**Background**

Prosthetics clinics want a powered right below-knee prosthetic leg for active wearers who trip because a fixed toe catches the ground, or who struggle on ramps. The ankle need not push the wearer forward. We are a small machine shop that sells limb components to clinics from a catalogue. We can't laminate carbon fibre, and two fitters do all the assembly.

**Goals**

- Carry a wearer of 116 kg and hold 186 N m at the ankle in stance, also with a flat battery.
- Set the ankle anywhere from 8° toe up to 15° toe down.
- Lift the toe by at least 3° and lower it again within a swing of 0.4 s.
- Run 24 hours on a charge, with 5000 strides.
- Stay on the limb against a pull of 300 N, yet come off with one hand.
- Weigh no more than 3.35 kg with sock and shoe.
- Cost no more than €3,000 to make, without the shoe.

**Constraints**

- 500 legs a year. Every limb differs, and the clinic sends a scan of it.
- The end of the limb may be as low as 400 mm above the ground, in a shoe. Above the shoe, the ankle may be 80 mm from side to side, to pass under trousers.
- The foot is 260 mm long, for an ordinary size 41 shoe.
- Clinics keep modular parts: four M6 screws on a 36 mm square under the socket, standard pyramids and receivers, 30 mm pylon tube, and liners whose locking pin has an M10 thread. They need at least 6° of alignment each way, both at the ankle and under the socket.
- It charges from the clinics' chargers for 14.8 V lithium-ion packs.
- It meets sweat, rain and splashes, but is not immersed.
- The structure must pass ISO 10328.

The designer's answer:

**A motor that lifts a shoe, a joint that holds a wearer**

The hard load comes late in stance. With 1500 N on the ball of the foot, 124 mm ahead of the ankle axis, I get the brief's 186 N m. In swing the ankle lifts only the shod foot: about 1 kg at 80 mm, or 0.8 N m, and up to 1.7 N m in a brisk swing of 2 g. The joint holds a hundred times what it moves, so I want a drive that locks itself.

A gearmotor on the ankle axis would put 186 / 0.03 = 6.2 kN on the teeth of a gear of 30 mm pitch radius, and would need a brake. A ball screw runs backwards under load: 4.6 kN on a 3 mm lead is 2.2 N m for a brake to hold. A Tr10 × 1.5 trapezoidal screw has a lead angle of only 3°, and holds as long as thread friction stays above 0.05. It wastes three quarters of the motor's work, which I can afford when lifting a shoe.

One such thread is slow. I therefore run two screws of opposite hand in one long nut, which gives 3 mm a turn and keeps the 3° lead angle.

**Fitting it under a long limb**

Two actuators beside the pivot would need 2 × 42 = 84 mm before any cover, over the 80 allowed. One actuator above the ankle, with its lower pin level with the axis, would raise everything by 45 mm and put the limb's end at 404 mm with the same pylon. So one actuator stands behind the pivot, its lower pin 45 mm below the axis. A load on the toe, the largest there is, pulls on it and so can't buckle the screws.

Its lever is 41 mm at 10° toe up and 53 mm at 19° toe down, over a stroke of 24 mm. The worst pull is 186 / 0.0407 = 4.6 kN. It goes from screw to nut to screw, and never through the rotor's two thin ball bearings.

At the shortest lever the ratio is 2π × 40.7 / 3 = 85. At 25°/s the rotor makes about 350 to 460 rpm over the range. I specify a frameless 39 mm stepper kit with 0.14 N m at 460 rpm. Less 0.015 for inertia and bearings, 0.125 × 85 × 0.248, the thread's efficiency at a friction of 0.15, gives 2.6 N m. Bellows and sock may take 0.3, which leaves 2.3 against the 1.7 needed. The screws are 42CrMo4 and the nut is phosphor bronze, all turned.

**Frame, foot and pylon**

Frame and foot bracket are milled from 7075-T6 billets. At 500 a year I would rather pay for chips than for forging dies, and the bearing holes must be reamed in line anyway. The pivot takes the screw's pull and the ground's push, about 6 kN together. Two PTFE-lined bushes of 10 mm bore share it. With the load off-centre I estimate up to 4.7 kN on one, or 47 MPa of the 250 that it bears. The shaft turns with the foot and carries a magnet, which a sensor board on the frame reads. Polyurethane pads on the bracket stop the ankle just beyond its driven range.

The socket's pyramid is grade 5 titanium: the standard neck is too slender for aluminium, and steel weighs nearly twice as much. At the ankle I accept the extra 0.06 kg. There I estimate 470 MPa in the neck, too close to titanium's fatigue limit of about 500, so that pyramid is 17-4PH stainless steel, aged at 480 °C for a limit of about 600. One M8 and three M5 clamp the lower one to the frame with about 50 kN. I estimate that 35 kN keeps the face shut.

Tube adapter and clamp are stock parts. So are the carbon blades, since we can't laminate and a proven pair serves the cost aim. At the bracket's front edge the main blade is 46 mm wide and 8 mm thick, and 1500 N on the ball, 121 mm ahead, stresses it to about 370 MPa of its 1100. A pressed EPDM shell gives the blades the shape of a foot.

**A socket that is different every time**

Each socket is sintered in PA12 from the scan and lacquered. A hand lay-up would need a cast for every wearer and a trade that we lack. With a 5 mm wall on a mean radius of 36 mm, 186 N m gives 186,000 / (π × 36² × 5) = 9 MPa, and the wearer's weight adds about 1.

Nylon creeps under screws. The aluminium dish above the socket's end therefore has four threaded feet, which pass through the nylon and come to rest on the titanium plate below. A steel shim, picked for each print, sets the squeeze at 0.25 mm. I estimate that the nylon's 19 MPa relaxes to 9, of which 186 N m takes off 6 at the edge. The joint then stays tight, metal on metal.

The liner's serrated pin turns a small pinion as it goes in, and a roller clutch stops it from turning back. A pull of 300 N on a pitch radius of 4.2 mm is 1.3 N m, against the clutch's 3. Pressing the button slides the pinion 5 mm aside and frees the pin.

**Power without a cable across the joint**

The charger calls for four cells in series. Four 18650s don't fit in the ankle, so they sit in a moulded pack behind the calf, where they also add nothing to the swinging foot. They hold 14.8 × 1.8 = 26.6 Wh. The motor draws 13 W for 0.4 s in each stride: 5000 strides take 7.2 Wh, and a day of logic about 2.4.

The lead runs round the outer side of the socket, ahead of the pylon and into the frame. The ankle's three boards sit on the frame too, so no lead crosses the ankle axis. Inside the ankle only the motor's lead needs slack, as the actuator rocks.

Two PC-ABS half covers close on foam, and on an O-ring round the pyramid. They are open below, so that they drain and the actuator can swing. At this volume, drilling the plug's hole costs less than a slide in the cover's mould.

**Putting it together**

The actuator is built on the bench and both screws are run in equally. Bushes and pyramid go into the frame, the shaft joins frame and bracket, and two pins hold the actuator. Boards and covers follow, then blades and shell. The lock goes into the socket before the dish closes over it, and the pylon then joins socket and ankle and is aligned. The pack is strapped on after that. For service, four screws free the covers once the battery's plug is pulled. With the foot shell off and the motor's lead unplugged, two clipped pins free the actuator. The pack lifts off once its strap is open and its lead unplugged.

**Check against the brief**

- 116 kg and 186 N m: to be tested. I estimate 470 MPa in the neck of the ankle's pyramid, 78% of its steel's fatigue limit, and 430 MPa in the screws' eyes, three quarters of theirs. Steel is stiffer than titanium and may draw more of the load into the neck, and a neck that cracks drops the wearer. No leg may go to a wearer until this pyramid has passed a cyclic test.
- Holding with a flat battery: to be tested. It needs thread friction above 0.05; I assume 0.15 in the greased thread, but the shocks of walking can make such a screw creep. If it does, the rotor needs a brake that holds without current.
- Range: met, 10° toe up and 19° toe down.
- Toe lift: 4° up and back in 0.38 s by calculation; to be tested. The motor is specified, not proven, and its air gap is only 0.1 mm, so the seats must be held closely.
- 24 hours and 5000 strides: met, 9.6 of 26.6 Wh.
- 300 N pull: to be tested; by my sum the clutch takes 1.3 of its 3 N m. One-handed release: met, with one button.
- Mass: missed. I estimate 3.70 kg, 10% over. Smaller cells that still hold a day's 9.6 Wh and bear the clinics' charging current, and a socket wall that thins above its end as far as its stress allows, must come before release, but I estimate that they save only 0.2 of the 0.35 kg needed. The model below has neither: I must know the chargers' current before I pick the cells, and work out the wall up to its brim under the loads of ISO 10328. Would the buyer take a leg of 3.5 kg?
- Cost: not costed. Stock blades and pylon, a drive without brake or gearbox, and the drilled cover serve it. All parts, the socket's print and the fitters' hours must be priced against the €3,000 before release.
- Each to its own scan: met by a printed socket on otherwise common parts. 500 a year: not shown. That is about two legs a working day for two fitters, so their hours, the milling and the printing must be added up.
- Height: met, the limb's end lies 359 mm up. Width: met, 68 mm over the covers and 71 over the sock. Foot: met, 260 mm.
- Modular faces and M10 pin: met. Charger: met in voltage; the fit of its plug is to be tested, and its current checked against what the 1.8 Ah cells may take. Alignment: met, 7° each way at both pyramids.
- Rain and sweat: to be tested. Sweat can pit the steel of the ankle's pyramid, as it can't titanium, and a pit in the neck lowers its fatigue limit, so the pyramid's cyclic test must be run wet with salt water. The open underside rules out wading.
- ISO 10328: to be tested. My blade sums go only to the 3360 N of level P5, which covers 100 kg. For 116 kg the blades, pyramids, screws and socket must be worked out at P6, and that level must be proved.

One trade-off remains. The low ankle leaves no room for a tall blade, so the toe is stiff: I estimate 17 mm of give under 1230 N.

design.py (build123d, millimetres) builds the pieces and their assembly, and ends with product, the parts list, where each made piece names the folder of its shop programs. Part 1 of 3:

FILE: design.py
"""Right below-knee prosthesis with a motor-positioned ankle, in its sock and shoe.

The toe points to -x and the inner side of the leg is -y. A stepper turns a long nut on two screws of opposite hand;
they set the ankle while the foot is in the air, and lock themselves under the wearer's weight.
"""

import functools
import math
from bisect import bisect
from itertools import accumulate
from typing import NamedTuple

from build123d import *


UP, DOWN, BACK, FRONT, OUTER, INNER = (0, 0, 1), (0, 0, -1), (1, 0, 0), (-1, 0, 0), (0, 1, 0), (0, -1, 0)
COARSE = {2: 0.4, 2.5: 0.45, 3: 0.5, 4: 0.7, 5: 0.8, 6: 1, 8: 1.25, 10: 1.5}


class Drilling(NamedTuple):
    """A hole from the face at `at`. With `thread` it is tapped that deep to the size d; `mouth` is its countersink's diameter."""
    at: tuple
    along: tuple
    d: float
    depth: float
    thread: float = 0
    fine: float = 0
    reamed: bool = False
    mouth: float = 0
    through: bool = False

    @property
    def pitch(self):
        return self.fine or COARSE[self.d]


def polar(r, degrees):
    return r * math.cos(math.radians(degrees)), r * math.sin(math.radians(degrees))


def tan(degrees):
    return math.tan(math.radians(degrees))


# ---- Axes. Shank sizes are measured from the pylon's axis, with the heights that the leg has when it stands upright.
PIVOT_Z = 120
PIVOT_X = -18  # ahead of the pylon
FOOT_PIVOT_X = -14
LEAN = 3
TOE_UP, TOE_DOWN, TOE_LIFT = 10, 19, 4  # from neutral
ALIGN = 7  # each pyramid, in pitch and in roll
UPPER_PIN = (20, 175)  # x, z on the shank
LOWER_PIN = (38, 75)  # x, z on the foot, for a lever of 45
SOCKET_X, SOCKET_TURN = -4, 7
PACK_X, PACK_Z, PACK_TILT = 55, 365, 2.5
RUNNING, RACEWAY = 0.04, 0.008  # taken off a shaft that turns or slides, and off one that rollers run on (h6)
LINED, PUSH = 0.02, 0.01  # taken off a shaft in lined bushes (f7), and off a pin that a hand pushes in (g6)
TIGHT, SNUG = 0.03, 0.012  # interference of a bush or drawn cup, and of a dowel or a ball bearing's ring
BONDED = 0.02  # play of a seat that centres a motor's stator or magnet, and is filled with retaining compound

# ---- Modular prosthetic pyramid and receiver: 15 degree flats on a dome of R25, four M8. Heights from the dome's centre.
DOME_R, DOME_FOOT = 25, 15
PYRAMID_TOP, PYRAMID_FLOOR, PYRAMID_WIDE, PYRAMID_D, PYRAMID_SLOPE, NECK_R = 35.5, 22.8, 17, 22, 15, 4.2
RIM_Z, RIM_D, RECEIVER_BORE = 18, 40, 29.4
GRIP_Z, SET_SCREW_L = 31, 16
LOWER_DOME_Z, UPPER_DOME_Z = 178, 301
GRIP = Vector(PYRAMID_WIDE / 2 - (PYRAMID_TOP - GRIP_Z) * tan(PYRAMID_SLOPE), 0, GRIP_Z)
GRIP_OUT = Vector(1, 0, 0).rotate(Axis.Y, PYRAMID_SLOPE)
GRIP_REACH = (Vector(RIM_D / 2, 0, RIM_Z) - GRIP).dot(GRIP_OUT)
QUARTERS = (0, 90, 180, 270)
RECEIVER_HOLES = [Drilling(tuple((GRIP + GRIP_OUT * GRIP_REACH).rotate(Axis.Z, a)), tuple(-GRIP_OUT.rotate(Axis.Z, a)), 8, 9.5, thread=9.5, through=True) for a in QUARTERS]

# ---- Pylon: a stock tube adapter and tube clamp of the modular prosthetic system, tube 30 x 2
TUBE_D, TUBE_BORE, TUBE_L = 30, 26, 36
RECEIVER_BELT, RECEIVER_TOP, SPIGOT_L, SPIGOT_BORE, SPIGOT_R = 34, 46, 34, 17, 1.2  # the spigot runs on under the clamp
CLAMP_D, CLAMP_HEAD, CLAMP_END, CLAMP_WAIST, LUG_W = 35, 37, 68, 38, 19
CLAMP_SEAT = UPPER_DOME_Z - LOWER_DOME_Z - RECEIVER_TOP - TUBE_L
PINCH_Y, PINCH_Z, PINCH_R, PINCH_W, PINCH_RIB = 20, 58, 6, 18.8, 19.4
SLIT_W, SLIT_END = 2.5, 43
PINCH_SEAT = 6.7
PINCH_HOLES = [Drilling((-PINCH_W / 2, PINCH_Y, PINCH_Z), BACK, 5, PINCH_W, thread=PINCH_W, through=True),
               Drilling((-PINCH_W / 2, PINCH_Y, PINCH_Z), BACK, 5.5, PINCH_W / 2),
               Drilling((-PINCH_W / 2, PINCH_Y, PINCH_Z), BACK, 9, PINCH_W / 2 - PINCH_SEAT)]

# ---- Socket plate: the four-hole prosthetic face, M6 on a 36 square
PLATE_W, PLATE_T, PLATE_R, FOUR_HOLE = 57, 10.5, 9, 36
PLATE_RECESS_D, PLATE_RECESS, PLATE_POCKET = 32, 6.5, (47, 20, 6.5)  # the pocket's length, width and corner radius
FOUR_HOLES = [(i * FOUR_HOLE / 2, j * FOUR_HOLE / 2) for i in (-1, 1) for j in (-1, 1)]
PLATE_HOLES = [Drilling((SOCKET_X + x, y, DOME_FOOT), DOWN, 6.6, PLATE_T, mouth=13.44, through=True) for x, y in FOUR_HOLES]
PLATE_SPOT_D = 16
SHIM_T, SQUEEZE = 0.5, 0.25  # the shim is picked from 0.1 to 1 in steps of 0.1, so that the four screws squeeze the socket's end this much

# ---- Socket and liner. Rows: height, front, back, half width, fullness
SOCKET_Z = UPPER_DOME_Z - DOME_FOOT + PLATE_T + SHIM_T
SOCKET_WALL = 5  # here sintered nylon, which stance stresses to about 10 MPa of its 42 across the layers
STRAP_ROWS = [(431, -60, 54, 51, 2.2), (451, -61, 55, 52, 2.2)]
SOCKET_ROWS = [(SOCKET_Z, -38, 38, 38, 2.2), (312, -38, 38, 38, 2.2), (333, -39, 39, 38, 2.2), (354, -44, 44, 42, 2.2), (380, -54, 49, 47, 2.2),
               (412, -59, 53, 50, 2.2), *STRAP_ROWS, (475, -64, 56, 54, 2.2), (498, -66, 62, 56, 2.2), (513, -71, 74, 57, 2.2),
               (526, -75, 82, 58, 2.2), (550, -72, 86, 58, 2.2), (575, -66, 90, 58, 2.2)]
BRIM = [(-85, 512), (-74, 525), (-64, 540), (-54, 551), (-35, 565), (-15, 570), (7, 566), (22, 555), (35, 533), (46, 509), (56, 493), (70, 487), (100, 487)]
BRIM_R = 2.4  # on both edges, so that the brim is fully round
LINER_WALL, LINER_Z, KNIT_T, CUSHION = 2.7, 338, 0.6, 12  # the wall with its knitted cover, and the pad under the limb's end
LINER_ROWS = [(LINER_Z, -35.5, 35.5, 34.5, 2.2), *[(z, a + 5.3, b - 5.3, w - 5.2, n) for z, a, b, w, n in SOCKET_ROWS if 350 < z < 490],
              (498, -60, 55, 50.5, 2.2), (512, -61, 67, 51, 2.2), (527, -61, 76, 51, 2.2), (548, -60, 77, 51, 2.2), (562, -58, 85, 51, 2.2), (578, -55, 92, 52, 2.2),
              (600, -46, 101, 53.5, 2.2), (627, -31, 111, 55, 2.2), (660, -19, 122, 57, 2.2), (674, -8, 127, 58, 2.2), (690, 1, 132, 59, 2.2)]
STRIP_FROM, STRIP_TO, STRIP_W, STRIP_T = (3, -50.8, 560), (66, -58.8, 686), 15, 1

# ---- Clutch lock in the socket's end
LOCK_Z, LOCK_H, LOCK_PILOT, LOCK_PLAY = SOCKET_Z + SOCKET_WALL, 20, 1, 0.5
LOCK_FRONT, LOCK_BACK, LOCK_FACE, LOCK_END = -17, 8, -22, 17  # x, x, y, y
LOCK_SHIFT = 12  # it is lowered into the socket this far aside, and slid toward the button's hole
DISH_D, DISH_R, DISH_T, DISH_HOLE, DISH_SEAT, FOOT_D, FOOT_HOLE, BOND = 64, 50, 4, 14, 13, 10.5, 11, 0.2
DISH_Z, SOLE_Z = LOCK_Z + LOCK_H + DISH_T, SQUEEZE - SOCKET_WALL - SHIM_T
DISH_HOLES = [Drilling((x, y, SOLE_Z), UP, 6, 19, thread=16.5, mouth=6.6) for x, y in FOUR_HOLES]
LOCK_SCREWS, LOCK_SCREW_SEAT = [Vector(4, s * 13, LOCK_H) for s in (-1, 1)], 2
LOCK_SCREW_HOLES = [Drilling(tuple(at.rotate(Axis.Z, SOCKET_TURN) + Vector(UP) * 2 * DISH_T), DOWN, d, 2 * DISH_T - floor, through=not floor)
                    for at in LOCK_SCREWS for d, floor in ((6, LOCK_SCREW_SEAT), (3.4, 0))]
SUMP_D, SUMP_Z, GUTTER_W = 9, SOCKET_Z + 1.8, 4
CAP_D, CAP_SEAT, CAP_NECK_D, CAP_H = 54, 0.5, 24, 21
UMBRELLA_D, UMBRELLA_Z, UMBRELLA_T = 52, 16, 2.5
CAP_THREAD = Drilling((0, 0, CAP_SEAT), UP, 10, 17.7, thread=15.3)
UMBRELLA_HOLES = [Drilling((*polar(18.5, 45 * k), UMBRELLA_Z + UMBRELLA_T), DOWN, 7, UMBRELLA_T, through=True) for k in range(8)]
GEAR_MODULE, GEAR_TEETH, GEAR_SHIFT, GEAR_BACKLASH, GEAR_W = 0.6, 14, 0.3, 0.06, 4
GEAR_TIP_D = GEAR_MODULE * (GEAR_TEETH + 2 + 2 * GEAR_SHIFT)
LOCK_PIN_D, LOCK_PIN_L, LOCK_PIN_PILOT, LOCK_PIN_COLLAR, LOCK_PIN_FLATS, LOCK_PIN_HEAD, LOCK_PIN_STUD = 7, 27, 4.2, 13, 11, 3, 13
AXLE_X, AXLE_Z, AXLE_D, AXLE_SHOULDER, AXLE_NECK, AXLE_END, AXLE_TAIL = -7.3, 313, 5, 38, 39.5, 44, -13
SERRATIONS = [AXLE_Z - DISH_Z - CAP_SEAT + k * math.pi * GEAR_MODULE for k in range(-5, 4)]
RELEASE = 5
CLUTCH_BORE, CLUTCH_D, CLUTCH_L = 8, 12, 12  # HF0812
LOCK_BUSH_BORE, LOCK_BUSH_L = 8.04, 3  # pressing it in closes the bore by 0.015
CLUTCH_FROM = -LOCK_FACE - LOCK_BUSH_L - CLUTCH_L
SLEEVE_FROM, SLEEVE_TO, DRIVE_PIN_AT, DRIVE_PIN_D = 3, 32, 30.5, 2
DRIVE_SLOT_W = 2.5  # ISO 8752: the ends of a 2 mm spring pin stay up to 2.4 across
DRIVE_SLOT_END = DRIVE_PIN_AT - RELEASE + (DRIVE_SLOT_W - DRIVE_PIN_D) / 2
SLEEVE_FLOAT = 0.4  # end play between flange and clip; the widths of sleeve, clip, bushes and clutch take 0.25 of it at worst
SLEEVE_GROOVE = (SLEEVE_FLOAT - LOCK_FACE, SLEEVE_FLOAT - LOCK_FACE + 0.95)  # DIN 6799
SLEEVE_CLIP_T = 0.9
SPRING_SEAT = SLEEVE_GROOVE[0] + SLEEVE_CLIP_T
BUTTON_D, BUTTON_BORE, BUTTON_FROM, BUTTON_TO, SPRING_D, SPRING_WIRE = 14, 11, 33, 48, 10.4, 0.8
BUTTON_HOLE = Drilling((0, 0, AXLE_SHOULDER), UP, 4, 8.3, thread=7.1)
AXLE_HOLES = [Drilling((0, AXLE_D / 2, DRIVE_PIN_AT), INNER, DRIVE_PIN_D, AXLE_D, through=True)]
TOOTH_POINTING = [Drilling((*polar(GEAR_TIP_D / 2, a), GEAR_W / 2), (*polar(-1, a), 0), 1, 1.1, mouth=3) for a in (360 * (k + 0.5) / GEAR_TEETH for k in range(GEAR_TEETH))]
PINION_ROOM = 8  # y of the floor of the pinion's bore
LOCK_HOLES = [Drilling((0, 0, LOCK_H + LOCK_PILOT), DOWN, LOCK_PIN_D + 0.2, LOCK_H + LOCK_PILOT, reamed=True, mouth=11, through=True),
              *[Drilling(tuple(at), DOWN, 3, 9, thread=7.5) for at in LOCK_SCREWS],
              Drilling((AXLE_X, LOCK_FACE, AXLE_Z - LOCK_Z), OUTER, 10.5, PINION_ROOM - LOCK_FACE),
              Drilling((AXLE_X, PINION_ROOM, AXLE_Z - LOCK_Z), OUTER, AXLE_D, LOCK_END - PINION_ROOM, reamed=True, through=True),
              Drilling((AXLE_X, LOCK_FACE, AXLE_Z - LOCK_Z), OUTER, CLUTCH_D - TIGHT, CLUTCH_L + 2 * LOCK_BUSH_L + 0.6, reamed=True, mouth=12.6)]

# ---- Ankle frame
FRAME_W, FORK_W, FORK_ROOF, DECK_Z, FRAME_FRONT, ARM_Z, TAIL_Z = 40, 16, 174, 186, -30, 166, 172
KEYPAD_Z, KEY_LAND = 147, FRAME_FRONT - 1
SHELF_Z, PAD_T, PAD_L, PAD_W = 103, 3, 26, 11
# With the toe down, a land under each cheek lies flat on its pad and stalls the drive before the screws' tips can meet
STOP_ANGLE, STOP_FROM = TOE_DOWN + 1, 6  # the land starts this far behind the pad's middle
STOP_START = Vector(PIVOT_X, 0, PIVOT_Z) + Vector(STOP_FROM, 0, SHELF_Z + PAD_T - PIVOT_Z).rotate(Axis.Y, -STOP_ANGLE)
FRAME_SIDE = [(FRAME_FRONT, 107.7, 2), (STOP_START.X, STOP_START.Z), (0, STOP_START.Z - STOP_START.X * tan(STOP_ANGLE), 1), (0, ARM_Z, 8), (39, ARM_Z), (39, TAIL_Z), (28, TAIL_Z), (28, DECK_Z, 7), (-19, DECK_Z, 3),
              (FRAME_FRONT, 173, 8), (FRAME_FRONT, KEYPAD_Z + 8), (KEY_LAND, KEYPAD_Z + 3), (KEY_LAND, KEYPAD_Z - 3), (FRAME_FRONT, KEYPAD_Z - 8)]
TAIL_CORNER = [(30, 21), (40, 21), (40, 12.5)]
WINDOW_AT, WINDOW = (-15, 155), (14, 30)
EYE_SLOT_X, EYE_SLOT_W = 10.5, 10.2
PIVOT_D, PIVOT_BUSH_D, PIVOT_BUSH_L, FLANGE_D, FLANGE_T = 10, 12, 12, 18, 1  # ISO 3547 flanged bush: 4.7 kN on one is 47 MPa of the 250 that it bears
PIN_D, PILOT_D, PILOT_H, DOWEL_Y, DOWEL_D, DOWEL_L = 8, 14, 3, 14, 4, 10
PIN_FLAT, PIN_LUG = 5, (8, 3.4, 1)  # the upper pin's head lies with its flat under this lug
# An M8 at 35 N m and three M5 at 8 N m, all of class 12.9, press the pyramid on the deck with 50 kN; 210 N m would lift it below 35 kN
DECK_SCREW_R, DECK_SCREW_TIP = 14.5, DECK_Z + 6
DECK_SCREWS = [(*polar(DECK_SCREW_R, angle), DECK_SCREW_TIP - length) for angle, length in ((180, 16), (-45, 25), (45, 25))]  # x, y and the head's seat
INLET = (34, -12)
COVER_SCREW = (-6, 128)
CONTROL_POSTS, CONTROL_POST_H = [(-4, 137), (-4, 170), (9, 170)], 2
SENSOR_POSTS, SENSOR_POST_H = [(-25, 132), (-15, 132)], 5
POST_D, KEYPAD_SCREW_Y = 5, 14
FRAME_HOLES = [Drilling((PIVOT_X, -FRAME_W / 2, PIVOT_Z), OUTER, PIVOT_BUSH_D, FRAME_W, reamed=True, through=True),
               Drilling((UPPER_PIN[0], -FRAME_W / 2, UPPER_PIN[1]), OUTER, PIN_D, FRAME_W, reamed=True, mouth=8.6, through=True),
               *[Drilling((COVER_SCREW[0], s * FRAME_W / 2, COVER_SCREW[1]), (0, -s, 0), 3, 9, thread=7.5) for s in (-1, 1)],
               *[Drilling((x, -FRAME_W / 2 - CONTROL_POST_H, z), OUTER, 2, 6.5, thread=5) for x, z in CONTROL_POSTS],
               *[Drilling((x, FRAME_W / 2 + SENSOR_POST_H, z), INNER, 2, 6.5, thread=5) for x, z in SENSOR_POSTS],
               *[Drilling((KEY_LAND, s * KEYPAD_SCREW_Y, KEYPAD_Z), BACK, 2, 6.5, thread=5) for s in (-1, 1)],
               Drilling((0, 0, DECK_Z), DOWN, 8.4, DECK_Z - FORK_ROOF, through=True),
               *[Drilling((x, y, DECK_Z), DOWN, 5.3, DECK_Z - seat + 2, through=True) for x, y, seat in DECK_SCREWS],
               *[Drilling((x, y, seat - 2), UP, 9, 2) for x, y, seat in DECK_SCREWS],
               Drilling((0, 0, DECK_Z), DOWN, PILOT_D, PILOT_H + 1, reamed=True, mouth=15),
               *[Drilling((0, s * DOWEL_Y, DECK_Z), DOWN, DOWEL_D - SNUG, DOWEL_L / 2 + 0.8, reamed=True) for s in (-1, 1)],
               Drilling((*INLET, TAIL_Z), DOWN, 6, TAIL_Z - ARM_Z, thread=TAIL_Z - ARM_Z, fine=0.75, through=True)]
PYRAMID_BASE = DECK_Z - LOWER_DOME_Z
PYRAMID_HOLES = [Drilling((0, 0, PYRAMID_BASE - PILOT_H), UP, 8, 15, thread=13),
                 *[Drilling((0, s * DOWEL_Y, PYRAMID_BASE), UP, DOWEL_D + 0.3, DOWEL_L / 2 + 0.8) for s in (-1, 1)],
                 *[Drilling((x, y, PYRAMID_BASE), UP, 5, 8.6, thread=7.3) for x, y, _ in DECK_SCREWS]]
SEAL_BORE, SEAL_CORD, SEAL_Z, SEAL_GROOVE_D, SEAL_GROOVE_W = 38, 1.5, 10.6, 38.2, 2  # the covers close on this O-ring and squeeze it by a fifth
SHAFT_HEAD_D, SHAFT_HEAD, SHAFT_HEAD_FLAT, SHAFT_FLAT, SHAFT_FLAT_W = 14, 1.5, 5.5, 4, 6
CARRIER_D, CARRIER_H, CARRIER_STEM_D, CARRIER_STEM, MAGNET_D, MAGNET_H = 9, 3.1, 4, 5, 6, 2.5

# ---- Foot bracket
TONGUE_W, TONGUE_TOP, TONGUE_LEAD, CLEVIS_W, SHELF_W, BASE_W = 13.9, 130, 1, 24, 38, 40
BLADE_TOP = 59
# The base runs out in a curve at its front, so that the blade bends over no edge
BRACKET_SIDE = [(-22, BLADE_TOP + 0.8, 1.5), (-17, BLADE_TOP, 30), (46, BLADE_TOP), (46, 83, 8), (15, 83, 10), (0, 99, 6.5), (0, SHELF_Z), (-4, 111, 20), (-4, TONGUE_TOP, 9.9),
                (-24, TONGUE_TOP, 9.9), (-24, 111, 20), (-28, SHELF_Z), (-28, 99), (-16, 80, 20), (-22, 63)]
BRACKET_STEPS = [(BLADE_TOP, 63, BASE_W), (63, 83, CLEVIS_W), (83, 99, TONGUE_W), (99, SHELF_Z, SHELF_W), (SHELF_Z, TONGUE_TOP - TONGUE_LEAD, TONGUE_W)]  # from, to, width
CLEVIS_X, CLEVIS_FLOOR = 25, 64
FOOT_BOLTS = (-8, 14)
BRACKET_HOLES = [Drilling((FOOT_PIVOT_X, -TONGUE_W / 2, PIVOT_Z), OUTER, PIVOT_D, TONGUE_W, reamed=True, mouth=10.6, through=True),
                 Drilling((LOWER_PIN[0], -CLEVIS_W / 2, LOWER_PIN[1]), OUTER, PIN_D, CLEVIS_W, reamed=True, mouth=8.6, through=True),
                 *[Drilling((x, 0, BLADE_TOP), UP, 8, 19, thread=16.5, mouth=8.6) for x in FOOT_BOLTS],
                 Drilling((FOOT_PIVOT_X - 10, 0, PIVOT_Z), BACK, 5, 6, thread=6, through=True)]
PIN_HEAD_D, PIN_HEAD, PIN_TAIL = 13, 1.5, 2.5
PIN_GROOVE, UPPER_PIN_GROOVE = ((grip + 0.1, grip + 0.85) for grip in (CLEVIS_W, FRAME_W))  # DIN 6799
UPPER_PIN_HOLES = [Drilling((0, 0, -PIN_TAIL), UP, 3, 9, thread=7.5), Drilling((0, 0, FRAME_W + PIN_TAIL), DOWN, 3, 9, thread=7.5)]

# ---- Actuator, along its own z from the middle of the nut
LEAD, SCREW_D, SCREW_ROOT, NUT_BORE, NUT_ROOT, FLANK = 1.5, 10, 8.2, 8.5, 10.3, 15  # Tr10 x 1.5, ISO 2904
SCREW_GROOVE, NUT_GROOVE = 0.48, 0.5  # widths at the root: 0.04 of play in each thread, and with the pins 0.16 in all, or 0.2 degrees at the ankle
EYE_R, EYE_W, EYE_NECK_R, BUSH_D, BUSH_BORE = 8.5, 10, 4, 10, 8.02
CUFF_FROM, CUFF_TO, BEAD_D, BEAD_W, THREAD_FROM, SCREW_L = 11.3, 13.3, 11.5, 0.8, 17, 41  # from the eye's centre
EYE_HOLES = [Drilling((0, -EYE_W / 2, 0), OUTER, BUSH_D, EYE_W, reamed=True, mouth=10.6, through=True)]
VENT_BORE, VENT_END = 2.5, -14.5  # from the tip to behind the thread, where a cross hole opens into the bellows
VENT_HOLE = Drilling((0, SCREW_ROOT / 2, -(THREAD_FROM + CUFF_TO + BEAD_W) / 2), INNER, 1.5, SCREW_ROOT / 2)
NUT_END, NUT_RELIEF = 23, 9
BEARING_BORE, BEARING_D, BEARING_W, BALL_D, BEARING_AT = 15, 24, 5, 2.8, 14  # 6802
ROTOR_BORE, ROTOR_D, STATOR_BORE, STATOR_D, STATOR_FROM, STATOR_TO, END_TURNS = 17, 25.8, 26, 39, -12, 14, 2
ROTOR_FROM, ROTOR_TO = STATOR_FROM + END_TURNS, STATOR_TO - END_TURNS  # as long as the laminations: 0.22 N m are 10 kPa of shear in the gap
STATOR_SEAT, STATOR_RIM, COIL_ROOM = STATOR_D + BONDED, 1.1, 0.5  # case and cap meet the stator at its back iron only
CASE_D, CASE_END, CASE_MOUTH, CASE_THREAD, CASE_PITCH, CASE_THREAD_END, CASE_RELIEF = 42, 21, -19.5, 40, 0.75, -15, 1.5
CAP_PILOT = STATOR_SEAT - PUSH  # it centres the lower bearing in the stator's seat
NOSE_D, NOSE_BORE, NOSE_END, WAVE_GAP = 22, 19.5, 24, 0.6
ARM_T, ARM_REACH, ARM_SCREWS, LEAD_HOLE_X = 2, 33, [polar(15.5, 180 + a) for a in (-40, 40)], -14.6
LEAD_BUSH, LEAD_CLIP, LEAD_CLIP_Z = (2.2, 3.6, 4), (6, 6, 4.4), 161  # bore, diameter, length; the clip's base and height
BREATHER, BREATHER_PATCH = Drilling((0, 16.3, CASE_END), DOWN, 4, CASE_END - STATOR_TO, through=True), (7.6, 0.3)  # the bellows breathe through the bearings and this hole
CASE_HOLES = [*[Drilling((x, y, CASE_END), DOWN, 2.5, 5.5, thread=4.7) for x, y in ARM_SCREWS], BREATHER,
              Drilling((LEAD_HOLE_X, 0, CASE_END), DOWN, LEAD_BUSH[1] - 0.3, CASE_END - STATOR_TO, through=True)]
SPANNER_HOLES = [Drilling((0, s * 15, -CASE_END), UP, 2.5, 2) for s in (-1, 1)]
BELLOWS_WALL, CUFF_GRIP = 0.7, 0.2  # the cuffs are stretched onto their seats

# ---- Ankle covers. Rows: height, front, back, half width, fullness
COVER_WALL = 2
SEAM_GAP, GASKET_T = 1.4, 2  # the halves squeeze closed-cell foam by 30% all along their seam; the underside is open, and drains
HEAD_ROWS = [(98, -34, 24, 32, 4), (120, -37, 34, 33, 4), (145, -39, 42, 34, 4), (165, -37, 39, 33, 4), (191, -30, 30, 30, 4)]
HUMP_ROWS = [(116, 0, 54, 27, 2.6), (142, -2, 57, 28, 2.6), (158, -2, 53, 27, 2.6), (170, -2, 47, 26, 2.6), (185, -2, 42, 24, 2.6)]
HEAD_CROWN, HUMP_CROWN = (6, "dome"), (9, "dome")
HEM_Z, HEM_LEAN = 110, 4  # under the sock, the hem rises from the seam outward, so that the mould shuts on a slope
COVER_HEM = [(-50, HEM_Z), (5, HEM_Z), (30, 126), (65, 146)]
WELL_D, WELL_BOSS_D, WELL_DISH_D, WELL_DISH_Y = 6.5, 10, 10, 28.5
WELLS = [(UPPER_PIN, FRAME_W / 2 + PIN_TAIL), (COVER_SCREW, FRAME_W / 2)]  # x, z and the face that the boss bears on
PLUG_HOLES = [Drilling((*INLET, TAIL_Z + 20), DOWN, 8.4, 19, through=True)]  # the plug's rubber body seals it
KEY_D, KEY_PITCH, KEY_TOP, KEY_STEM_D, KEY_WEB_D, KEY_WEB = 7, 12, 6.6, 5, 9.4, 0.8
KEYPAD_L, KEYPAD_W, KEYPAD_H, KEYPAD_WALL, KEYPAD_ROOM, KEYPAD_GRIP = 26, 14, 6, 1.5, 2.4, 0.3  # the covers' window grips it all round

# ---- Boards
BOARD_T = 1
CONTROL_OUTLINE = [(-7.5, 133.5, 1), (1, 133.5, 1), (1, 129, 1), (26, 129), (30, 133), (30, 157), (22.5, 167.5), (12.5, 167.5, 1), (12.5, 173.5, 1), (-7.5, 173.5, 1)]  # x, z on the shank
SENSOR_OUTLINE = [(-28, 114, 3), (-12, 114, 3), (-12, 144, 1), (-28, 144, 1)]
KEY_BOARD = (35, 26)
GUARD_BOARD, GUARD_Z, GUARD_X, GUARD_POSTS = (49, 25), 15, 10, [(-20.5, 22), (20.5, 8)]

# ---- Battery pack: x from its lid rearward, z from its foot
PACK_W, PACK_H, PACK_R, PACK_EDGE, PACK_WALL, DRAFT = 74, 124, 6, 4, 2, 1.5
PACK_BACK = [(14, -4), (24.5, 37), (30, 69), (31, 128)]
PACK_PANEL = (58, 26, 0.4)  # sunk into the middle facet of the back
PACK_SEAM_Z, PACK_SEAM = 93, (64, 1.2, 0.4)  # a groove across the upper facet
THUMB_Y, THUMB_W, THUMB_H, THUMB_L, THUMB_SLOPE = 22, 18, 8, 15, 25
PACK_SCREWS = [(s * 28, z) for s in (-1, 1) for z in (8.5, 115.5)]  # y, z
PACK_STUDS, STUD_D = (25, 90), 6
CELL_D, CELL_L, CELL_X, CELL_PITCH = 18.4, 65, 12, 19  # 18650
CELLS = [46 + k * CELL_PITCH for k in range(4)]
CELL_BUTTON_D, CELL_SHOULDER = 6.6, CELL_L - 1.2
CELL_RING = (9.5, 18, 0.3)  # bore, diameter, thickness: it keeps the strip on a plus button off the rim of the can, which is minus
TAB_W, TAB_T, TAB_X, TAB_OVER = 8, 0.2, 14, 3.5
TAB_L, TAIL_L, TAIL_W, SOLDER_IN = 19, 4.5, 4, 2  # the taps are soldered to tails that stand clear of the cans, this far from their ends
CRADLE_Y, CELL_PAD = 18, (50, 72, 1.2)
CHARGE_AT, CHARGE_D, GROMMET_AT, GROMMET_D = (6.2, 10), 5.5, (11, 31), 6
HOLDER_FROM, HOLDER_TO, HOLDER_LIP, HOLDER_PAD = 11, 103, 4, (36, 50, 1)
STRAP_T = 1.4
LEAD_D, FERRITE_D, FERRITE_GRIP = 4, 11, 42
FERRITE_FROM, FERRITE_TO = (-37, -19, 249), (-8, -32, 219)
PLUG_D, PLUG_H, BOOT, BOOT_OUT = 8.6, 13, [(0, 0, 20), (-1.5, -3, 28), (-6, -10, 33)], (-0.7, -0.6, 0.35)

# ---- Foot: a stock low-profile pair of carbon-epoxy blades (70 GPa, 1100 MPa in bending)
INSOLE_Z, SHELL_WALL, SHELL_TOP = 17, 2.5, 86
BLADE_T, BLADE_KNEE, BLADE_SLOPE, BLADE_BALL = 8, -34, 17, -138
SHELL_ROWS = [(-181, -37, 26, INSOLE_Z, 39, (2.4, 6), 27), (-135, -41, 35, INSOLE_Z, 43, (2.4, 6), 27), (-113, -42, 39, INSOLE_Z, 49, (2.4, 6), 27),
              (-90, -40, 39, INSOLE_Z, 59, (2.6, 6), 27), (-66, -37, 38, INSOLE_Z, 73, (2.8, 6), 27), (-40, -35, 36, INSOLE_Z, 92, (3, 6), 27),
              (-10, -34, 34, INSOLE_Z, 112, (3.5, 6), 27), (25, -34, 34, INSOLE_Z, 120, (3.5, 6), 27), (79, -33, 33, INSOLE_Z, 112, (3, 6), 27)]
SHELL_ENDS = dict(start=(30, "dome"), end=(30, "heel"))
# The shell is filled out in these two outlines round the blades' ends: a pocket for the toe, and for the heel a bed with a lip that it snaps under
BED_Z = 23.5
TOE_BED = [(-190, 10), (-124, 10), (-132, BED_Z), (-156, BED_Z), (-156, 28.5, 1), (-190, 36)]
HEEL_BED = [(32, 10), (90, 10), (90, 37), (56, 28.5, 1), (56, BED_Z), (40, BED_Z)]
TOE_SPLIT_W, TOE_SPLIT_Y, TOE_SPLIT_END = 4, -4, -108
HEEL_BOLT_X, HEEL_BOLT_Y, MAIN_T_AT_BOLTS, HEEL_T = (-90, -72), 13, 6.5, 7
PRESSURE_PLATE, NUT_PLATE = (40, 34, 3), (12, 38, 1.5)  # along the foot, across it, thickness
WEDGE_FROM, WEDGE_TO, WEDGE_W = -46, -18, 40


def slope_z(x, off=0.0):
    """Height of the main blade's sloping underside, or of a face `off` above it."""
    return BLADE_TOP - BLADE_T + (x - BLADE_KNEE) * tan(BLADE_SLOPE) + off / math.cos(math.radians(BLADE_SLOPE))


MAIN_SIDE = [(46, BLADE_TOP - BLADE_T), (BLADE_KNEE, BLADE_TOP - BLADE_T, 60), (BLADE_BALL, slope_z(BLADE_BALL), 50), (-170, 25), (-170, 27.5), (BLADE_BALL, slope_z(BLADE_BALL, 3.4), 50),
             (-98, slope_z(-98, MAIN_T_AT_BOLTS), 60), (-62, slope_z(-62, MAIN_T_AT_BOLTS), 60), (BLADE_KNEE - 1, BLADE_TOP, 68), (46, BLADE_TOP)]
MAIN_PLAN = [(45.5, -21, 6), (45.5, 21, 6), (-40, 24), (-125, 29, 60), (-169.5, 16, 16), (-169.5, -27, 16), (-125, -32, 60), (-40, -24)]
HEEL_SIDE = [(-100, slope_z(-100)), (-54, slope_z(-54), 36), (48, 22.8, 80), (68, 26), (68, 23.2), (48, 19.6, 80), (-54, slope_z(-54, -HEEL_T), 36), (-100, slope_z(-100, -HEEL_T))]
HEEL_PLAN = [(-99.5, -24, 6), (67.5, -24, 22), (67.5, 24, 22), (-99.5, 24, 6)]
BLADE_NORMAL = Vector(0, 0, 1).rotate(Axis.Y, -BLADE_SLOPE)
HEEL_BOLTS = [Vector(x, s * HEEL_BOLT_Y, slope_z(x)) for x in HEEL_BOLT_X for s in (-1, 1)]
MAIN_HOLES = [*[Drilling((x, 0, BLADE_TOP), DOWN, 8.4, BLADE_T, through=True) for x in FOOT_BOLTS],
              *[Drilling(tuple(p + BLADE_NORMAL * MAIN_T_AT_BOLTS), tuple(-BLADE_NORMAL), 5.3, MAIN_T_AT_BOLTS, through=True) for p in HEEL_BOLTS]]
HEEL_HOLES = [Drilling(tuple(p - BLADE_NORMAL * HEEL_T), tuple(BLADE_NORMAL), 5.3, HEEL_T, mouth=11.2, through=True) for p in HEEL_BOLTS]

# ---- Sock and shoe
SOCK_T, SOCK_RIBS, SOCK_RIB_H = 1.2, 60, 0.3
SOCK_ROWS = [(z, -w, w, front, back, (2.7, n), 1) for z, front, back, w, n in [
    (78, -33, 47, 28, 3), (92, -35, 48, 31, 3.5), (108, -37, 52, 34, 4), (126, -39, 57, 34.6, 4), (143, -40.2, 58.2, 35.2, 4), (160, -39, 53.8, 34.6, 4), (178, -34.4, 46.5, 32.8, 4)]]
SOCK_HEM = [(-50, 173), (-19, 172), (15, 167), (40, 160), (70, 155)]
UPPER_T, SOLE_WELT = 3, 2
UPPER_ROWS = [(x, y0, y1, INSOLE_Z - UPPER_T, z1, (n, 8), 26) for x, y0, y1, z1, n in [
    (-189, -43, 32, 47, 2.4), (-135, -46, 40, 51, 2.4), (-113, -47, 44, 58, 2.4), (-90, -45, 44, 72, 2.4), (-66, -43, 43, 94, 2.6),
    (-40, -42, 42, 122, 3.4), (-10, -42, 42, 150, 5), (25, -41, 41, 140, 5), (85, -39, 39, 122, 4)]]
UPPER_ENDS = dict(start=(36, "dome"), end=(36, "heel"))
COLLAR = [(-122, 75), (-111, 56), (-92, 64), (-73, 76), (-48, 92), (-33, 107), (-22, 111.5), (-10, 109), (5, 99.5), (25, 91), (45, 89), (70, 91), (95, 95)]
COLLAR_ROLL, COLLAR_ROLL_D = [(-21, 38, 114), (-10, 39.2, 112.5), (5, 39.3, 103), (25, 38.7, 94), (45, 35.8, 92), (60, 32, 93), (70, 23, 94), (73.5, 10, 94.5)], 8  # x, half width, z
# Toe cap, eyestays, padded collar and heel counter are sewn on over the canvas, and stand proud of it
OVERLAY = 1
CANVAS = [(-180, 44.5), (-94, 44, 12), (-83, 29.5), (23, 30), (33, 49, 30), (70, 75, 60), (95, 81), (95, 85), (37, 86, 60), (5, 92, 40), (-20, 107), (-37, 90, 40), (-70, 78, 60),
          (-95, 60, 30), (-108, 50, 5), (-119, 54), (-122, 70), (-180, 70)]
QUARTER_SEAM, SEAM_W = [(-44, 91), (-17, 73), (5, 62), (30, 59), (52, 67), (76, 81), (84, 88)], 1.6
COUNTER_SEAM = [(27, 31), (37, 46), (54, 59), (72, 71), (90, 75.5)]
ARCH_SEAMS = [[(-82, 45), (-77, 38), (-72, 28)], [(5.5, 47), (3.5, 38), (1.5, 28)]]
HEEL_TAB_SEAM = [(51, 94), (56, 88.5), (63, 84.5)]
VENTS, VENT_D = [(-57, 41), (-23, 45)], 3
SOLE_TOP = [(92, 34), (40, 29, 300), (-100, 28, 600), (-200, 33)]
SOLE_SIDE = [(-200, 16), (-160, 0, 120), (78, 0, 12), (92, 5), *SOLE_TOP]
FOXING = (3, 4.5)  # a groove round the sole, below its top edge
SOLE_PADS = [[(-200, 19), (-160, 4, 120), (-108, 3, 3), (-108, 22.5, 3), (-200, 27)], [(81, 13), (95, 13), (95, 27), (81, 27)]]  # toe bumper and heel tab
TONGUE_AT, TONGUE_RISE = (-112, 0, 52), 45
TONGUE_ROWS = [(2, -10, 10, -2, 2, 2.5), (26, -17, 17, -9, -4, 2.5), (52, -22, 22, -11, -3, 2.5), (72, -24, 24, -7, 3, 2.5), (104, -25, 25, 2, 24, 2.5)]
EYELETS = [(-108, 17, 57), (-94, 21, 64), (-80, 24, 72), (-66, 26, 81), (-53, 28, 90), (-42, 31, 100)]  # x, half spacing, z
LACE_D, LACE_T, LACE_ARCH = 7, 2.4, [3, 6, 9, 12, 21]
LACE_ENDS = [[(-69, -7, 123), (-74, -10, 136)], [(-76, -22, 92), (-82, -38, 66)], [(-74, 20, 96), (-76, 40, 70)]]

# ---- Frames of the links
SHANK = Pos(FOOT_PIVOT_X, 0, PIVOT_Z) * Rot(0, -LEAN, 0) * Pos(-PIVOT_X, 0, -PIVOT_Z)
LOWER_DOME = SHANK * Pos(0, 0, LOWER_DOME_Z)
UPPER_DOME = SHANK * Pos(0, 0, UPPER_DOME_Z) * Rot(180, 0, 0)
FOUR_HOLE_FACE = SHANK * Pos(SOCKET_X, 0, 0)
SOCKET = FOUR_HOLE_FACE * Rot(0, 0, SOCKET_TURN)
AXLE = SOCKET * Pos(AXLE_X, 0, AXLE_Z) * Rot(90, 0, 0)
PACK_ON_SOCKET = Pos(PACK_X, 0, PACK_Z) * Rot(0, PACK_TILT, 0)
PACK = SOCKET * PACK_ON_SOCKET
UPPER_EYE = (SHANK * Pos(UPPER_PIN[0], 0, UPPER_PIN[1])).position
LOWER_EYE = Vector(LOWER_PIN[0], 0, LOWER_PIN[1])
HALF_SPAN = (UPPER_EYE - LOWER_EYE).length / 2
ACTUATOR = Pos((UPPER_EYE + LOWER_EYE) / 2) * Rot(0, -(UPPER_EYE - LOWER_EYE).get_angle(Vector(UP)), 0)


# ---- Shared features

def profile(points, plane=Plane.XZ):
    """A closed outline through (u, v) or (u, v, corner radius)."""
    with BuildSketch(plane) as sketch:
        Polygon(*[p[:2] for p in points], align=None)
        for u, v, *radius in points:
            if radius:
                fillet(sketch.vertices().sort_by_distance((u, v, 0))[0], radius[0])
    return sketch.sketch


def rod(d, z0, z1, mode=Mode.ADD, at=(0, 0)):
    with Locations((*at, (z0 + z1) / 2)):
        Cylinder(d / 2, abs(z1 - z0), mode=mode)


def ring_section(bore, d, z0, z1, edge):
    """Half the section of a ring whose four edges are broken."""
    a, b = bore / 2, d / 2
    return profile([(a + edge, z0), (b - edge, z0), (b, z0 + edge), (b, z1 - edge), (b - edge, z1), (a + edge, z1), (a, z1 - edge), (a, z0 + edge)])


def drill(holes):
    """Cuts a list of Drillings. A blind thread has its core hole and the drill's point beyond it."""
    for hole in holes:
        r, lip = hole.d / 2, max(hole.mouth, hole.d) / 2
        wall = [(0, -1), (lip, -1), *([(lip, 0), (r, lip - r)] if hole.mouth else [])]
        if hole.thread and not hole.through:
            core = r - hole.pitch / 2
            wall += [(r, hole.thread), (core, hole.thread), (core, hole.depth), (0, hole.depth + core * tan(20))]
        else:
            wall += [(r, hole.depth + 0.2 * hole.through), (0, hole.depth + 0.2 * hole.through)]
        place = Plane(hole.at, z_dir=hole.along)
        revolve(profile(wall, Plane(hole.at, place.x_dir, -place.y_dir)), Axis(hole.at, hole.along), mode=Mode.SUBTRACT)


def dome_z(r, radius=DOME_R):
    return math.sqrt(radius ** 2 - r ** 2)


def arc_profile(points, radius, blend=0):
    """Half a section: straight through the points, and closed by an arc from the last to the first. `blend` rounds the corner where the arc starts."""
    with BuildSketch(Plane.XZ) as sketch:
        with BuildLine():
            Polyline(*points)
            RadiusArc(points[-1], points[0], radius)
        make_face()
        if blend:
            fillet(sketch.vertices().sort_by_distance((*points[-1], 0))[0], blend)
    return sketch.sketch


def past_line(line, z):
    """All that lies between a line in the side view and the height z."""
    with BuildPart() as block:
        with BuildSketch(Plane.XZ):
            with BuildLine():
                Spline(*line)
                Polyline(line[-1], (line[-1][0], z), (line[0][0], z), line[0])
            make_face()
        extrude(amount=90, both=True)
    return block.part


def thread_grooves(root_d, open_d, root_w, z, turns, left):
    """The groove of a trapezoidal thread, one solid a turn, starting on +x at height z."""
    half = root_w / 2 + abs(open_d - root_d) / 2 * tan(FLANK)
    with BuildPart() as turn:
        with BuildLine() as path:
            Helix(LEAD, LEAD, root_d / 2, lefthand=left)
        sweep(profile([(root_d / 2, -root_w / 2), (open_d / 2, -half), (open_d / 2, half), (root_d / 2, root_w / 2)]), path.line, is_frenet=True)
    return [Pos(0, 0, z + k * LEAD) * turn.part for k in range(turns)]


# ---- Sculpted bodies

def section(x, y0, y1, z0, z1, n, mid, slope, side):
    """The outline across X at x: y0 to y1 wide at height mid, z0 to z1 high. n: 2 an ellipse, 3 full, 6 nearly square; (above, below) if they differ. Both halves lean in from mid by slope, the draft."""
    y, half, edges = (y0 + y1) / 2, (y1 - y0) / 2, []
    for high, power in zip((z1 - mid, z0 - mid), n if isinstance(n, tuple) else (n, n)):
        if abs(high) < 1e-6:
            edges.append(Edge.make_line((x, y1, mid), (x, y0, mid)))
            continue
        lean = min(slope * abs(high), 0.6 * half)
        turns = [k * math.pi / 400 for k in range(401)]
        rise = [abs(math.sin(t)) ** (2 / power) if 0 < k < 400 else 0 for k, t in enumerate(turns)]
        fine = [Vector(x, y + (half - lean * r) * math.copysign(abs(math.cos(t)) ** (2 / power), math.cos(t)), mid + high * r) for t, r in zip(turns, rise)]
        run = [0, *accumulate((b - a).length for a, b in zip(fine, fine[1:]))]
        spots = [(bisect(run, s := run[-1] * k / 12) - 1, s) for k in range(1, 12)]
        points = [fine[0], *(fine[i] + (fine[i + 1] - fine[i]) * ((s - run[i]) / (run[i + 1] - run[i])) for i, s in spots), fine[-1]]
        ways = [Vector(0, -lean, way * high).normalized() * (run[-1] / 12) for way in (1, -1)]
        edges.append(Edge.make_spline(points, ways, parameters=list(range(13)), scale=False))
    return Wire([edges[side < 0], Edge.make_line((x, y0, mid), (x, y1, mid))] if side else edges)


def rounded(s, depth, how):
    """Rows that close the end s over depth: a "dome", a barrel about "y" or "z" (which narrows at its tip, for draft), a "heel" (a barrel below, a dome above), or "flat" with an edge of that radius."""
    x, y0, y1, z0, z1, n, mid = s
    y, out = (y0 + y1) / 2, []
    for f in (0.12, 0.2, 0.3, 0.4, 0.5, 0.6, 0.7, 0.8, 0.87, 0.93, 0.97, 0.99, 1):
        barrel = 1 - (1 - f) ** 4 * 1.3
        fy, fz = {"dome": (f, f), "y": (1, f), "z": (f, barrel), "heel": (f, barrel), "flat": (1, 1)}[how]
        edge = abs(depth) * (1 - f) * (how == "flat")
        out.append((x + depth * (1 - math.sqrt(1 - f * f)), y + (y0 - y) * fy + edge, y + (y1 - y) * fy - edge, mid + (z0 - mid) * fz + edge, mid + (z1 - mid) * (f if how == "heel" else fz) - edge, n, mid))
    return out


def even(rows):
    """Rows at even steps, on curves that pass through the given ones and never overshoot them: a loft through uneven sections bulges."""
    flat = [(*r[:5], *(r[5] if isinstance(r[5], tuple) else (r[5], r[5])), r[6]) for r in rows]
    steps = [math.hypot(b[0] - a[0], max(abs(v - u) for u, v in zip(a[1:5], b[1:5]))) for a, b in zip(flat, flat[1:])]
    rates = [[(v - u) / h for u, v in zip(a, b)] for a, b, h in zip(flat, flat[1:], steps)]
    slopes = [rates[0], *([2 * p * q / (p + q) if p * q > 0 else 0 for p, q in zip(a, b)] for a, b in zip(rates, rates[1:])), rates[-1]]
    out, count = [], min(max(round(sum(steps) / 15), 20), 40)
    for i in range(count):
        s, k = i * sum(steps) / (count - 1), 0
        while k < len(steps) - 1 and s > steps[k]:
            s, k = s - steps[k], k + 1
        t, h = s / steps[k], steps[k]
        r = [(1 + 2 * t) * (1 - t) ** 2 * a + t * (1 - t) ** 2 * h * p + t * t * (3 - 2 * t) * b + t * t * (t - 1) * h * q for a, b, p, q in zip(flat[k], flat[k + 1], slopes[k], slopes[k + 1])]
        out.append((*r[:5], (r[5], r[6]), r[7]))
    return out


def laid(rows, wall, start, end, past):
    rows = [(*r[:5], r[5] if len(r) > 5 else 2.5, r[6] if len(r) > 6 else (r[3] + r[4]) / 2) for r in rows]
    if wall:
        slope = lambda k, i: (rows[min(k + 1, len(rows) - 1)][i] - rows[max(k - 1, 0)][i]) / (rows[min(k + 1, len(rows) - 1)][0] - rows[max(k - 1, 0)][0])
        rows = [(r[0], *(r[i] + wall * math.hypot(1, slope(k, i)) * (1 if i % 2 else -1) for i in range(1, 5)), *r[5:]) for k, r in enumerate(rows)]
    for way, how in ((1, start), (-1, end)):
        first, rest = (rows[0], rows[1:]) if way > 0 else (rows[-1], rows[-2::-1])
        first = (first[0] + way * (wall if how else -past * bool(wall)), *first[1:])
        rows = ((rounded(first, way * max(how[0] - wall, 1), how[1]) if how else [first]) + rest)[::way]
    return even(rows)


def body(rows, wall=0.0, start=None, end=None, side=0, past=1.0, draft=1.5, at=Plane.XY):
    """A smooth solid along X through rows (x, y0, y1, z0, z1, n, mid); n and mid may be left off; mid = z0 (a flat bottom) is for solid bodies with square or dome ends only.
    start, end: (depth, "dome", "y", "z" or "flat") closes that end inside the first or last x, round or with an edge radius, and the next row lies further in than depth; None cuts it square and leaves it open.
    With wall: the room inside, which runs past an open end. side: 1 or -1 gives only what lies above or below mid; a room then reaches 1 past it, so that a half shell is the one less the other. at: where X, Y and Z lie."""
    rows = [(*r[:6], r[6] - side * bool(wall)) for r in laid(rows, wall, start, end, past)]
    near = [(rows[max(k - 1, 0)], rows[min(k + 1, len(rows) - 1)]) for k in range(len(rows))]
    steep = [min(math.hypot(1, max(abs(b[1] - a[1]), abs(b[2] - a[2])) / (b[0] - a[0])), 4) for a, b in near]
    return Solid.make_loft([at * section(*r, math.tan(math.radians(draft)) * s, side) for r, s in zip(rows, steep)])


def upright(rows, wall=0.0, floor=0, **how):
    """A body that stands along z, from rows of height, front, back, half width and fullness."""
    return body([(z - floor, a, b, -w, w, n, 0) for z, a, b, w, n in rows], wall, at=Plane.ZX, **how)


# ---- Socket, liner and lock

def holder_land():
    """The flat on the socket's back that the battery's holder is stuck to."""
    width, length, thickness = HOLDER_PAD
    with BuildPart() as land:
        with BuildSketch(Plane(PACK_ON_SOCKET * Plane((-PACK_WALL - thickness, 0, sum(PACK_STUDS) / 2), OUTER, FRONT).location)):
            RectangleRounded(width + 2, length + 2, 3)
        extrude(amount=12, taper=-20)
    return land.part

def lock_outline(play=0.0, shift=0.0):
    with BuildSketch() as outline:
        with Locations((LOCK_FRONT - play, LOCK_FACE - play)):
            RectangleRounded(LOCK_BACK - LOCK_FRONT + 2 * play, LOCK_END - LOCK_FACE + 2 * play + shift, 1 + play, align=Align.MIN)
    return outline.sketch


def make_socket():
    """Its end is a solid block, which the four screws clamp between the dish and the plate. Sweat leaves it sideways, outboard of the ankle."""
    shape, pocket = dict(start=(6, "flat"), draft=0), lock_outline(LOCK_PLAY, LOCK_SHIFT)
    with BuildPart() as block:
        with Locations((0, 0, SOCKET_Z)):
            Box(2 * DISH_D, 2 * DISH_D, SOCKET_WALL + LOCK_H + DISH_SEAT, align=(Align.CENTER, Align.CENTER, Align.MIN))
        rod(DISH_D + 2 * BOND, LOCK_Z + LOCK_H, LOCK_Z + LOCK_H + DISH_SEAT, Mode.SUBTRACT)
        with BuildSketch(Plane.XY.offset(AXLE_Z)):  # the lock's axle goes down this gap
            with Locations((AXLE_X, -DISH_D / 2)):
                Rectangle(AXLE_D + 2, DISH_D / 2)
        extrude(amount=DISH_D, mode=Mode.SUBTRACT)
    with BuildPart() as socket:
        add([upright(SOCKET_ROWS, **shape), holder_land()])
        add(upright(SOCKET_ROWS, SOCKET_WALL, **shape) - block.part, mode=Mode.SUBTRACT)
        add(past_line(BRIM, 600), mode=Mode.SUBTRACT)
        fillet([edge for face in socket.faces() if face.bounding_box().min.Z > BRIM[-1][1] - SOCKET_WALL for edge in face.edges() if edge.length > 4 * SOCKET_WALL], BRIM_R)
        with Locations((0, 0, SOCKET_Z - 3)):  # pilot for the plate
            Cylinder(PLATE_RECESS_D / 2 - 0.2, 4, align=(Align.CENTER, Align.CENTER, Align.MIN))
        chamfer(socket.edges().sort_by(Axis.Z)[0], 0.6)
        extrude(Pos(0, 0, LOCK_Z - LOCK_PLAY) * pocket, LOCK_PLAY + LOCK_H + DISH_SEAT + 1, mode=Mode.SUBTRACT)
        with BuildSketch(Plane.XY.offset(SUMP_Z)):  # a sump round the pin's tip, and a gutter from it through the outer wall
            Circle(SUMP_D / 2)
            Rectangle(GUTTER_W, DISH_D, align=(Align.CENTER, Align.MIN))
        extrude(amount=GUTTER_W, mode=Mode.SUBTRACT)
        with PolarLocations(FOUR_HOLE / math.sqrt(2), 4, 45 - SOCKET_TURN):
            rod(FOOT_HOLE, SOCKET_Z - 1, LOCK_Z + LOCK_H, Mode.SUBTRACT)
        drill([Drilling((AXLE_X, -BUTTON_TO, AXLE_Z), OUTER, BUTTON_D + 0.8, BUTTON_TO + LOCK_FACE)])
    return socket.part


@functools.cache
def liner_outside(wall=0.0):
    """With a wall of KNIT_T, the face between the cover and the silicone."""
    return upright(LINER_ROWS, wall, LINER_Z, start=(8, "flat"), past=0, draft=0)


def liner_inside():
    """The limb's room ends in a cup on the cushion."""
    floor, (z, *sizes) = DISH_Z + CAP_H + CUSHION - LINER_WALL, LINER_ROWS[2]
    return upright([(floor, *sizes), *LINER_ROWS[3:]], LINER_WALL, LINER_Z, start=(z + 3 - floor, "dome"), draft=0)


def liner_cap_section():
    top, seat, neck, rim, crown = LINER_Z - DISH_Z, dome_z(DISH_R - CAP_SEAT, DISH_R), CAP_NECK_D / 2, UMBRELLA_D / 2, UMBRELLA_Z + UMBRELLA_T
    with BuildSketch(Plane.XZ) as sketch:
        with BuildLine():
            side = Polyline((CAP_D / 2, DISH_R - dome_z(CAP_D / 2, DISH_R)), (CAP_D / 2, top), (neck, top), (neck, UMBRELLA_Z), (rim, UMBRELLA_Z), (rim, crown), (neck + 2, crown),
                            (neck - 5, CAP_H), (0, CAP_H), (0, CAP_SEAT), (seat, CAP_SEAT))
            RadiusArc(side @ 1, side @ 0, -DISH_R)
        make_face()
        fillet(sketch.vertices().sort_by_distance((rim, crown, 0))[0], UMBRELLA_T - 0.5)
    return sketch.sketch


def make_liner_cap():
    """The liner's rigid end. The cover is bonded into its neck and carries the leg; the silicone is keyed through its umbrella; the pin screws into its blind M10."""
    with BuildPart() as cap:
        revolve(liner_cap_section(), Axis.Z)
        drill([CAP_THREAD, *UMBRELLA_HOLES])
    return cap.part


def make_liner_cover():
    """A knit that stretches round the limb but not along it."""
    with BuildPart() as knit:
        add(liner_outside())
        add(liner_outside(KNIT_T), mode=Mode.SUBTRACT)
        rod(CAP_NECK_D, -1, 2 * KNIT_T, Mode.SUBTRACT)
    return knit.part


def make_liner():
    with BuildPart() as liner:
        add(liner_outside(KNIT_T))
        add(liner_inside(), mode=Mode.SUBTRACT)
        add(Pos(0, 0, DISH_Z - LINER_Z) * make_liner_cap(), mode=Mode.SUBTRACT)
        rod(CAP_THREAD.d + 2, 0, DISH_Z + CAP_H - LINER_Z, Mode.SUBTRACT)
    return liner.part


def make_liner_strip():
    with BuildPart() as strip:
        with BuildSketch():
            RectangleRounded(math.dist(STRIP_FROM, STRIP_TO), STRIP_W, 1, align=(Align.MIN, Align.CENTER))
        extrude(amount=STRIP_T)
    return strip.part


def serration(z):
    """One gap of the pin's round rack."""
    pitch_r = LOCK_PIN_D / 2 - GEAR_MODULE
    half = lambda r: math.pi * GEAR_MODULE / 4 + (r - pitch_r) * tan(20) + GEAR_BACKLASH / 2
    root, rim = pitch_r - 1.25 * GEAR_MODULE, LOCK_PIN_D / 2
    return [(rim, z - half(rim)), (root, z - half(root)), (root, z + half(root)), (rim, z + half(rim))]


def make_lock_pin():
    """Its pilot passes the pinion's tips, and its first ridge then meets a tooth as a rack would."""
    r, pilot, thread, collar = LOCK_PIN_D / 2, LOCK_PIN_PILOT / 2, CAP_THREAD.d / 2, LOCK_PIN_COLLAR / 2
    ridge = serration(SERRATIONS[0] - math.pi * GEAR_MODULE)[-1]
    with BuildPart() as pin:
        revolve(profile([(0, -LOCK_PIN_L), (pilot - 0.5, -LOCK_PIN_L), (pilot, 0.5 - LOCK_PIN_L), (pilot, ridge[1] - (r - pilot) * tan(20)), ridge,
                         *[p for z in SERRATIONS for p in serration(z)], (r, -LOCK_PIN_HEAD), (collar, -LOCK_PIN_HEAD),
                         (collar, 0), (thread - 1, 0), (thread - 1, 3), (thread, 3), (thread, LOCK_PIN_STUD - 0.8), (thread - 0.8, LOCK_PIN_STUD), (0, LOCK_PIN_STUD)]), Axis.Z)
        with Locations(*[(0, s * (LOCK_PIN_FLATS / 2 + 2), -LOCK_PIN_HEAD / 2) for s in (-1, 1)]):
            Box(LOCK_PIN_COLLAR, 4, LOCK_PIN_HEAD + 1, mode=Mode.SUBTRACT)
    return pin.part


def dish_section(underside):
    dish = lambda r: (r, LOCK_H + DISH_T + DISH_R - dome_z(r, DISH_R))
    rim = dish(DISH_D / 2 - 1)
    return arc_profile([dish(DISH_HOLE / 2), (DISH_HOLE / 2, underside), (DISH_D / 2, underside), (DISH_D / 2, rim[1]), rim], DISH_R)


def make_distal_adapter():
    """The dish that the liner stands in. The screws draw its four threaded feet through the socket's end until they stand on the plate, and so can't work loose.
    That takes 28 of their 38 kN and squeezes the nylon with 19 MPa, which relaxes to 9; 186 N m take off 6 at the edge.
    The feet are drawn before they close this last gap"""
    with BuildPart() as adapter:
        revolve(dish_section(LOCK_H), Axis.Z)
        for at in FOUR_HOLES:
            rod(FOOT_D, SOLE_Z, LOCK_H, at=at)
        drill(DISH_HOLES + LOCK_SCREW_HOLES)
    return adapter.part


def make_lock_body():
    """It hangs under the dish by two screws, with its pilot in the dish's hole, and is clear of the squeezed nylon."""
    outline = lock_outline()
    with BuildPart() as lock:
        with BuildSketch():
            add(outline)
            with PolarLocations(FOUR_HOLE / math.sqrt(2), 4, 45 - SOCKET_TURN):
                Circle(FOOT_D / 2 + 0.1, mode=Mode.SUBTRACT)
        extrude(amount=LOCK_H)
        rod(DISH_HOLE - RUNNING, LOCK_H, LOCK_H + LOCK_PILOT)
        drill(LOCK_HOLES)
    return lock.part


def make_lock_bush():
    """One on each side of the clutch carries the sleeve, so that the rollers take only torque. A pull of 300 N puts 210 N on the inner one, or 11 MPa."""
    with BuildPart() as bush:
        revolve(ring_section(LOCK_BUSH_BORE, CLUTCH_D, 0, LOCK_BUSH_L, 0.3), Axis.Z)
    return bush.part


def pinion_outline():
    pitch_r = GEAR_MODULE * GEAR_TEETH / 2
    base, root, tip = pitch_r * math.cos(math.radians(20)), GEAR_TIP_D / 2 - 2.25 * GEAR_MODULE, GEAR_TIP_D / 2
    involute = lambda r: math.degrees(math.tan(a := math.acos(min(base / r, 1))) - a)
    at_pitch = math.degrees((GEAR_MODULE * (math.pi / 2 + 2 * GEAR_SHIFT * tan(20)) - GEAR_BACKLASH) / (2 * pitch_r))
    flank = [(r, at_pitch + involute(pitch_r) - involute(r)) for r in (root, base, (base + tip) / 2, tip)]
    with BuildSketch(Plane.XY.offset(-GEAR_W / 2)) as sketch:
        with BuildLine():
            for k in range(GEAR_TEETH):
                rising, falling, following = ([polar(r, 360 * n / GEAR_TEETH + s * a) for r, a in flank] for n, s in ((k, -1), (k, 1), (k + 1, -1)))
                for side in (rising, falling):
                    Line(*side[:2])
                    ThreePointArc(*side[1:])
                Line(rising[-1], falling[-1])
                Line(falling[0], following[0])
        make_face()
    return sketch.sketch


def axle_section():
    r, face = (AXLE_D - RUNNING) / 2, GEAR_W / 2
    return profile([(0, AXLE_TAIL), (r - 0.5, AXLE_TAIL), (r, AXLE_TAIL + 0.5), (r, -face), (3.3, -face), (3.3, SLEEVE_FROM), (r, SLEEVE_FROM), (r, AXLE_SHOULDER),
                    (1.5, AXLE_SHOULDER), (1.5, AXLE_NECK), (2, AXLE_NECK), (2, AXLE_END - 0.5), (1.5, AXLE_END), (0, AXLE_END)])


def make_pinion_axle():
    """Its tail runs in the lock body, and shares the teeth's side load with the sleeve's bushes. The teeth are pointed toward the button, to find the pin's gaps as it comes out."""
    with BuildPart() as axle:
        revolve(axle_section(), Axis.Z)
        extrude(pinion_outline(), GEAR_W)
        drill(AXLE_HOLES + TOOTH_POINTING)
    return axle.part


def make_lock_sleeve():
    """It runs in two bushes and turns one way in the clutch. The axle slides in it, and the axle's cross pin drives it by the slot.
    The rollers' raceway has 60 HRC, under thin dense chrome against sweat. A pull of 300 N asks 1.3 of the clutch's 3 N m."""
    r, bore, (a, b) = (CLUTCH_BORE - RACEWAY) / 2, AXLE_D / 2, SLEEVE_GROOVE
    with BuildPart() as sleeve:
        revolve(profile([(bore + 0.3, SLEEVE_FROM), (4.8, SLEEVE_FROM), (4.8, SLEEVE_FROM + 1), (r, SLEEVE_FROM + 1), (r, a), (3.5, a), (3.5, b), (r, b),
                         (r, SLEEVE_TO - 0.3), (r - 0.3, SLEEVE_TO), (bore, SLEEVE_TO), (bore, SLEEVE_FROM + 0.3)]), Axis.Z)
        with BuildSketch(Plane.XZ):
            SlotCenterPoint((0, SLEEVE_TO), (0, DRIVE_SLOT_END), DRIVE_SLOT_W)
        extrude(amount=CLUTCH_BORE, both=True, mode=Mode.SUBTRACT)
    return sleeve.part


def make_release_button():
    r = BUTTON_D / 2
    with BuildPart() as button:
        revolve(profile([(0, AXLE_SHOULDER), (BUTTON_BORE / 2, AXLE_SHOULDER), (BUTTON_BORE / 2, BUTTON_FROM), (r - 0.5, BUTTON_FROM), (r, BUTTON_FROM + 0.5), (r, BUTTON_TO, 1), (0, BUTTON_TO)]), Axis.Z)
        drill([BUTTON_HOLE])
    return button.part


def make_ring(bore, d, length):
    """A plain tube."""
    with BuildPart() as ring:
        rod(d, 0, length)
        rod(bore, 0, length, Mode.SUBTRACT)
    return ring.part
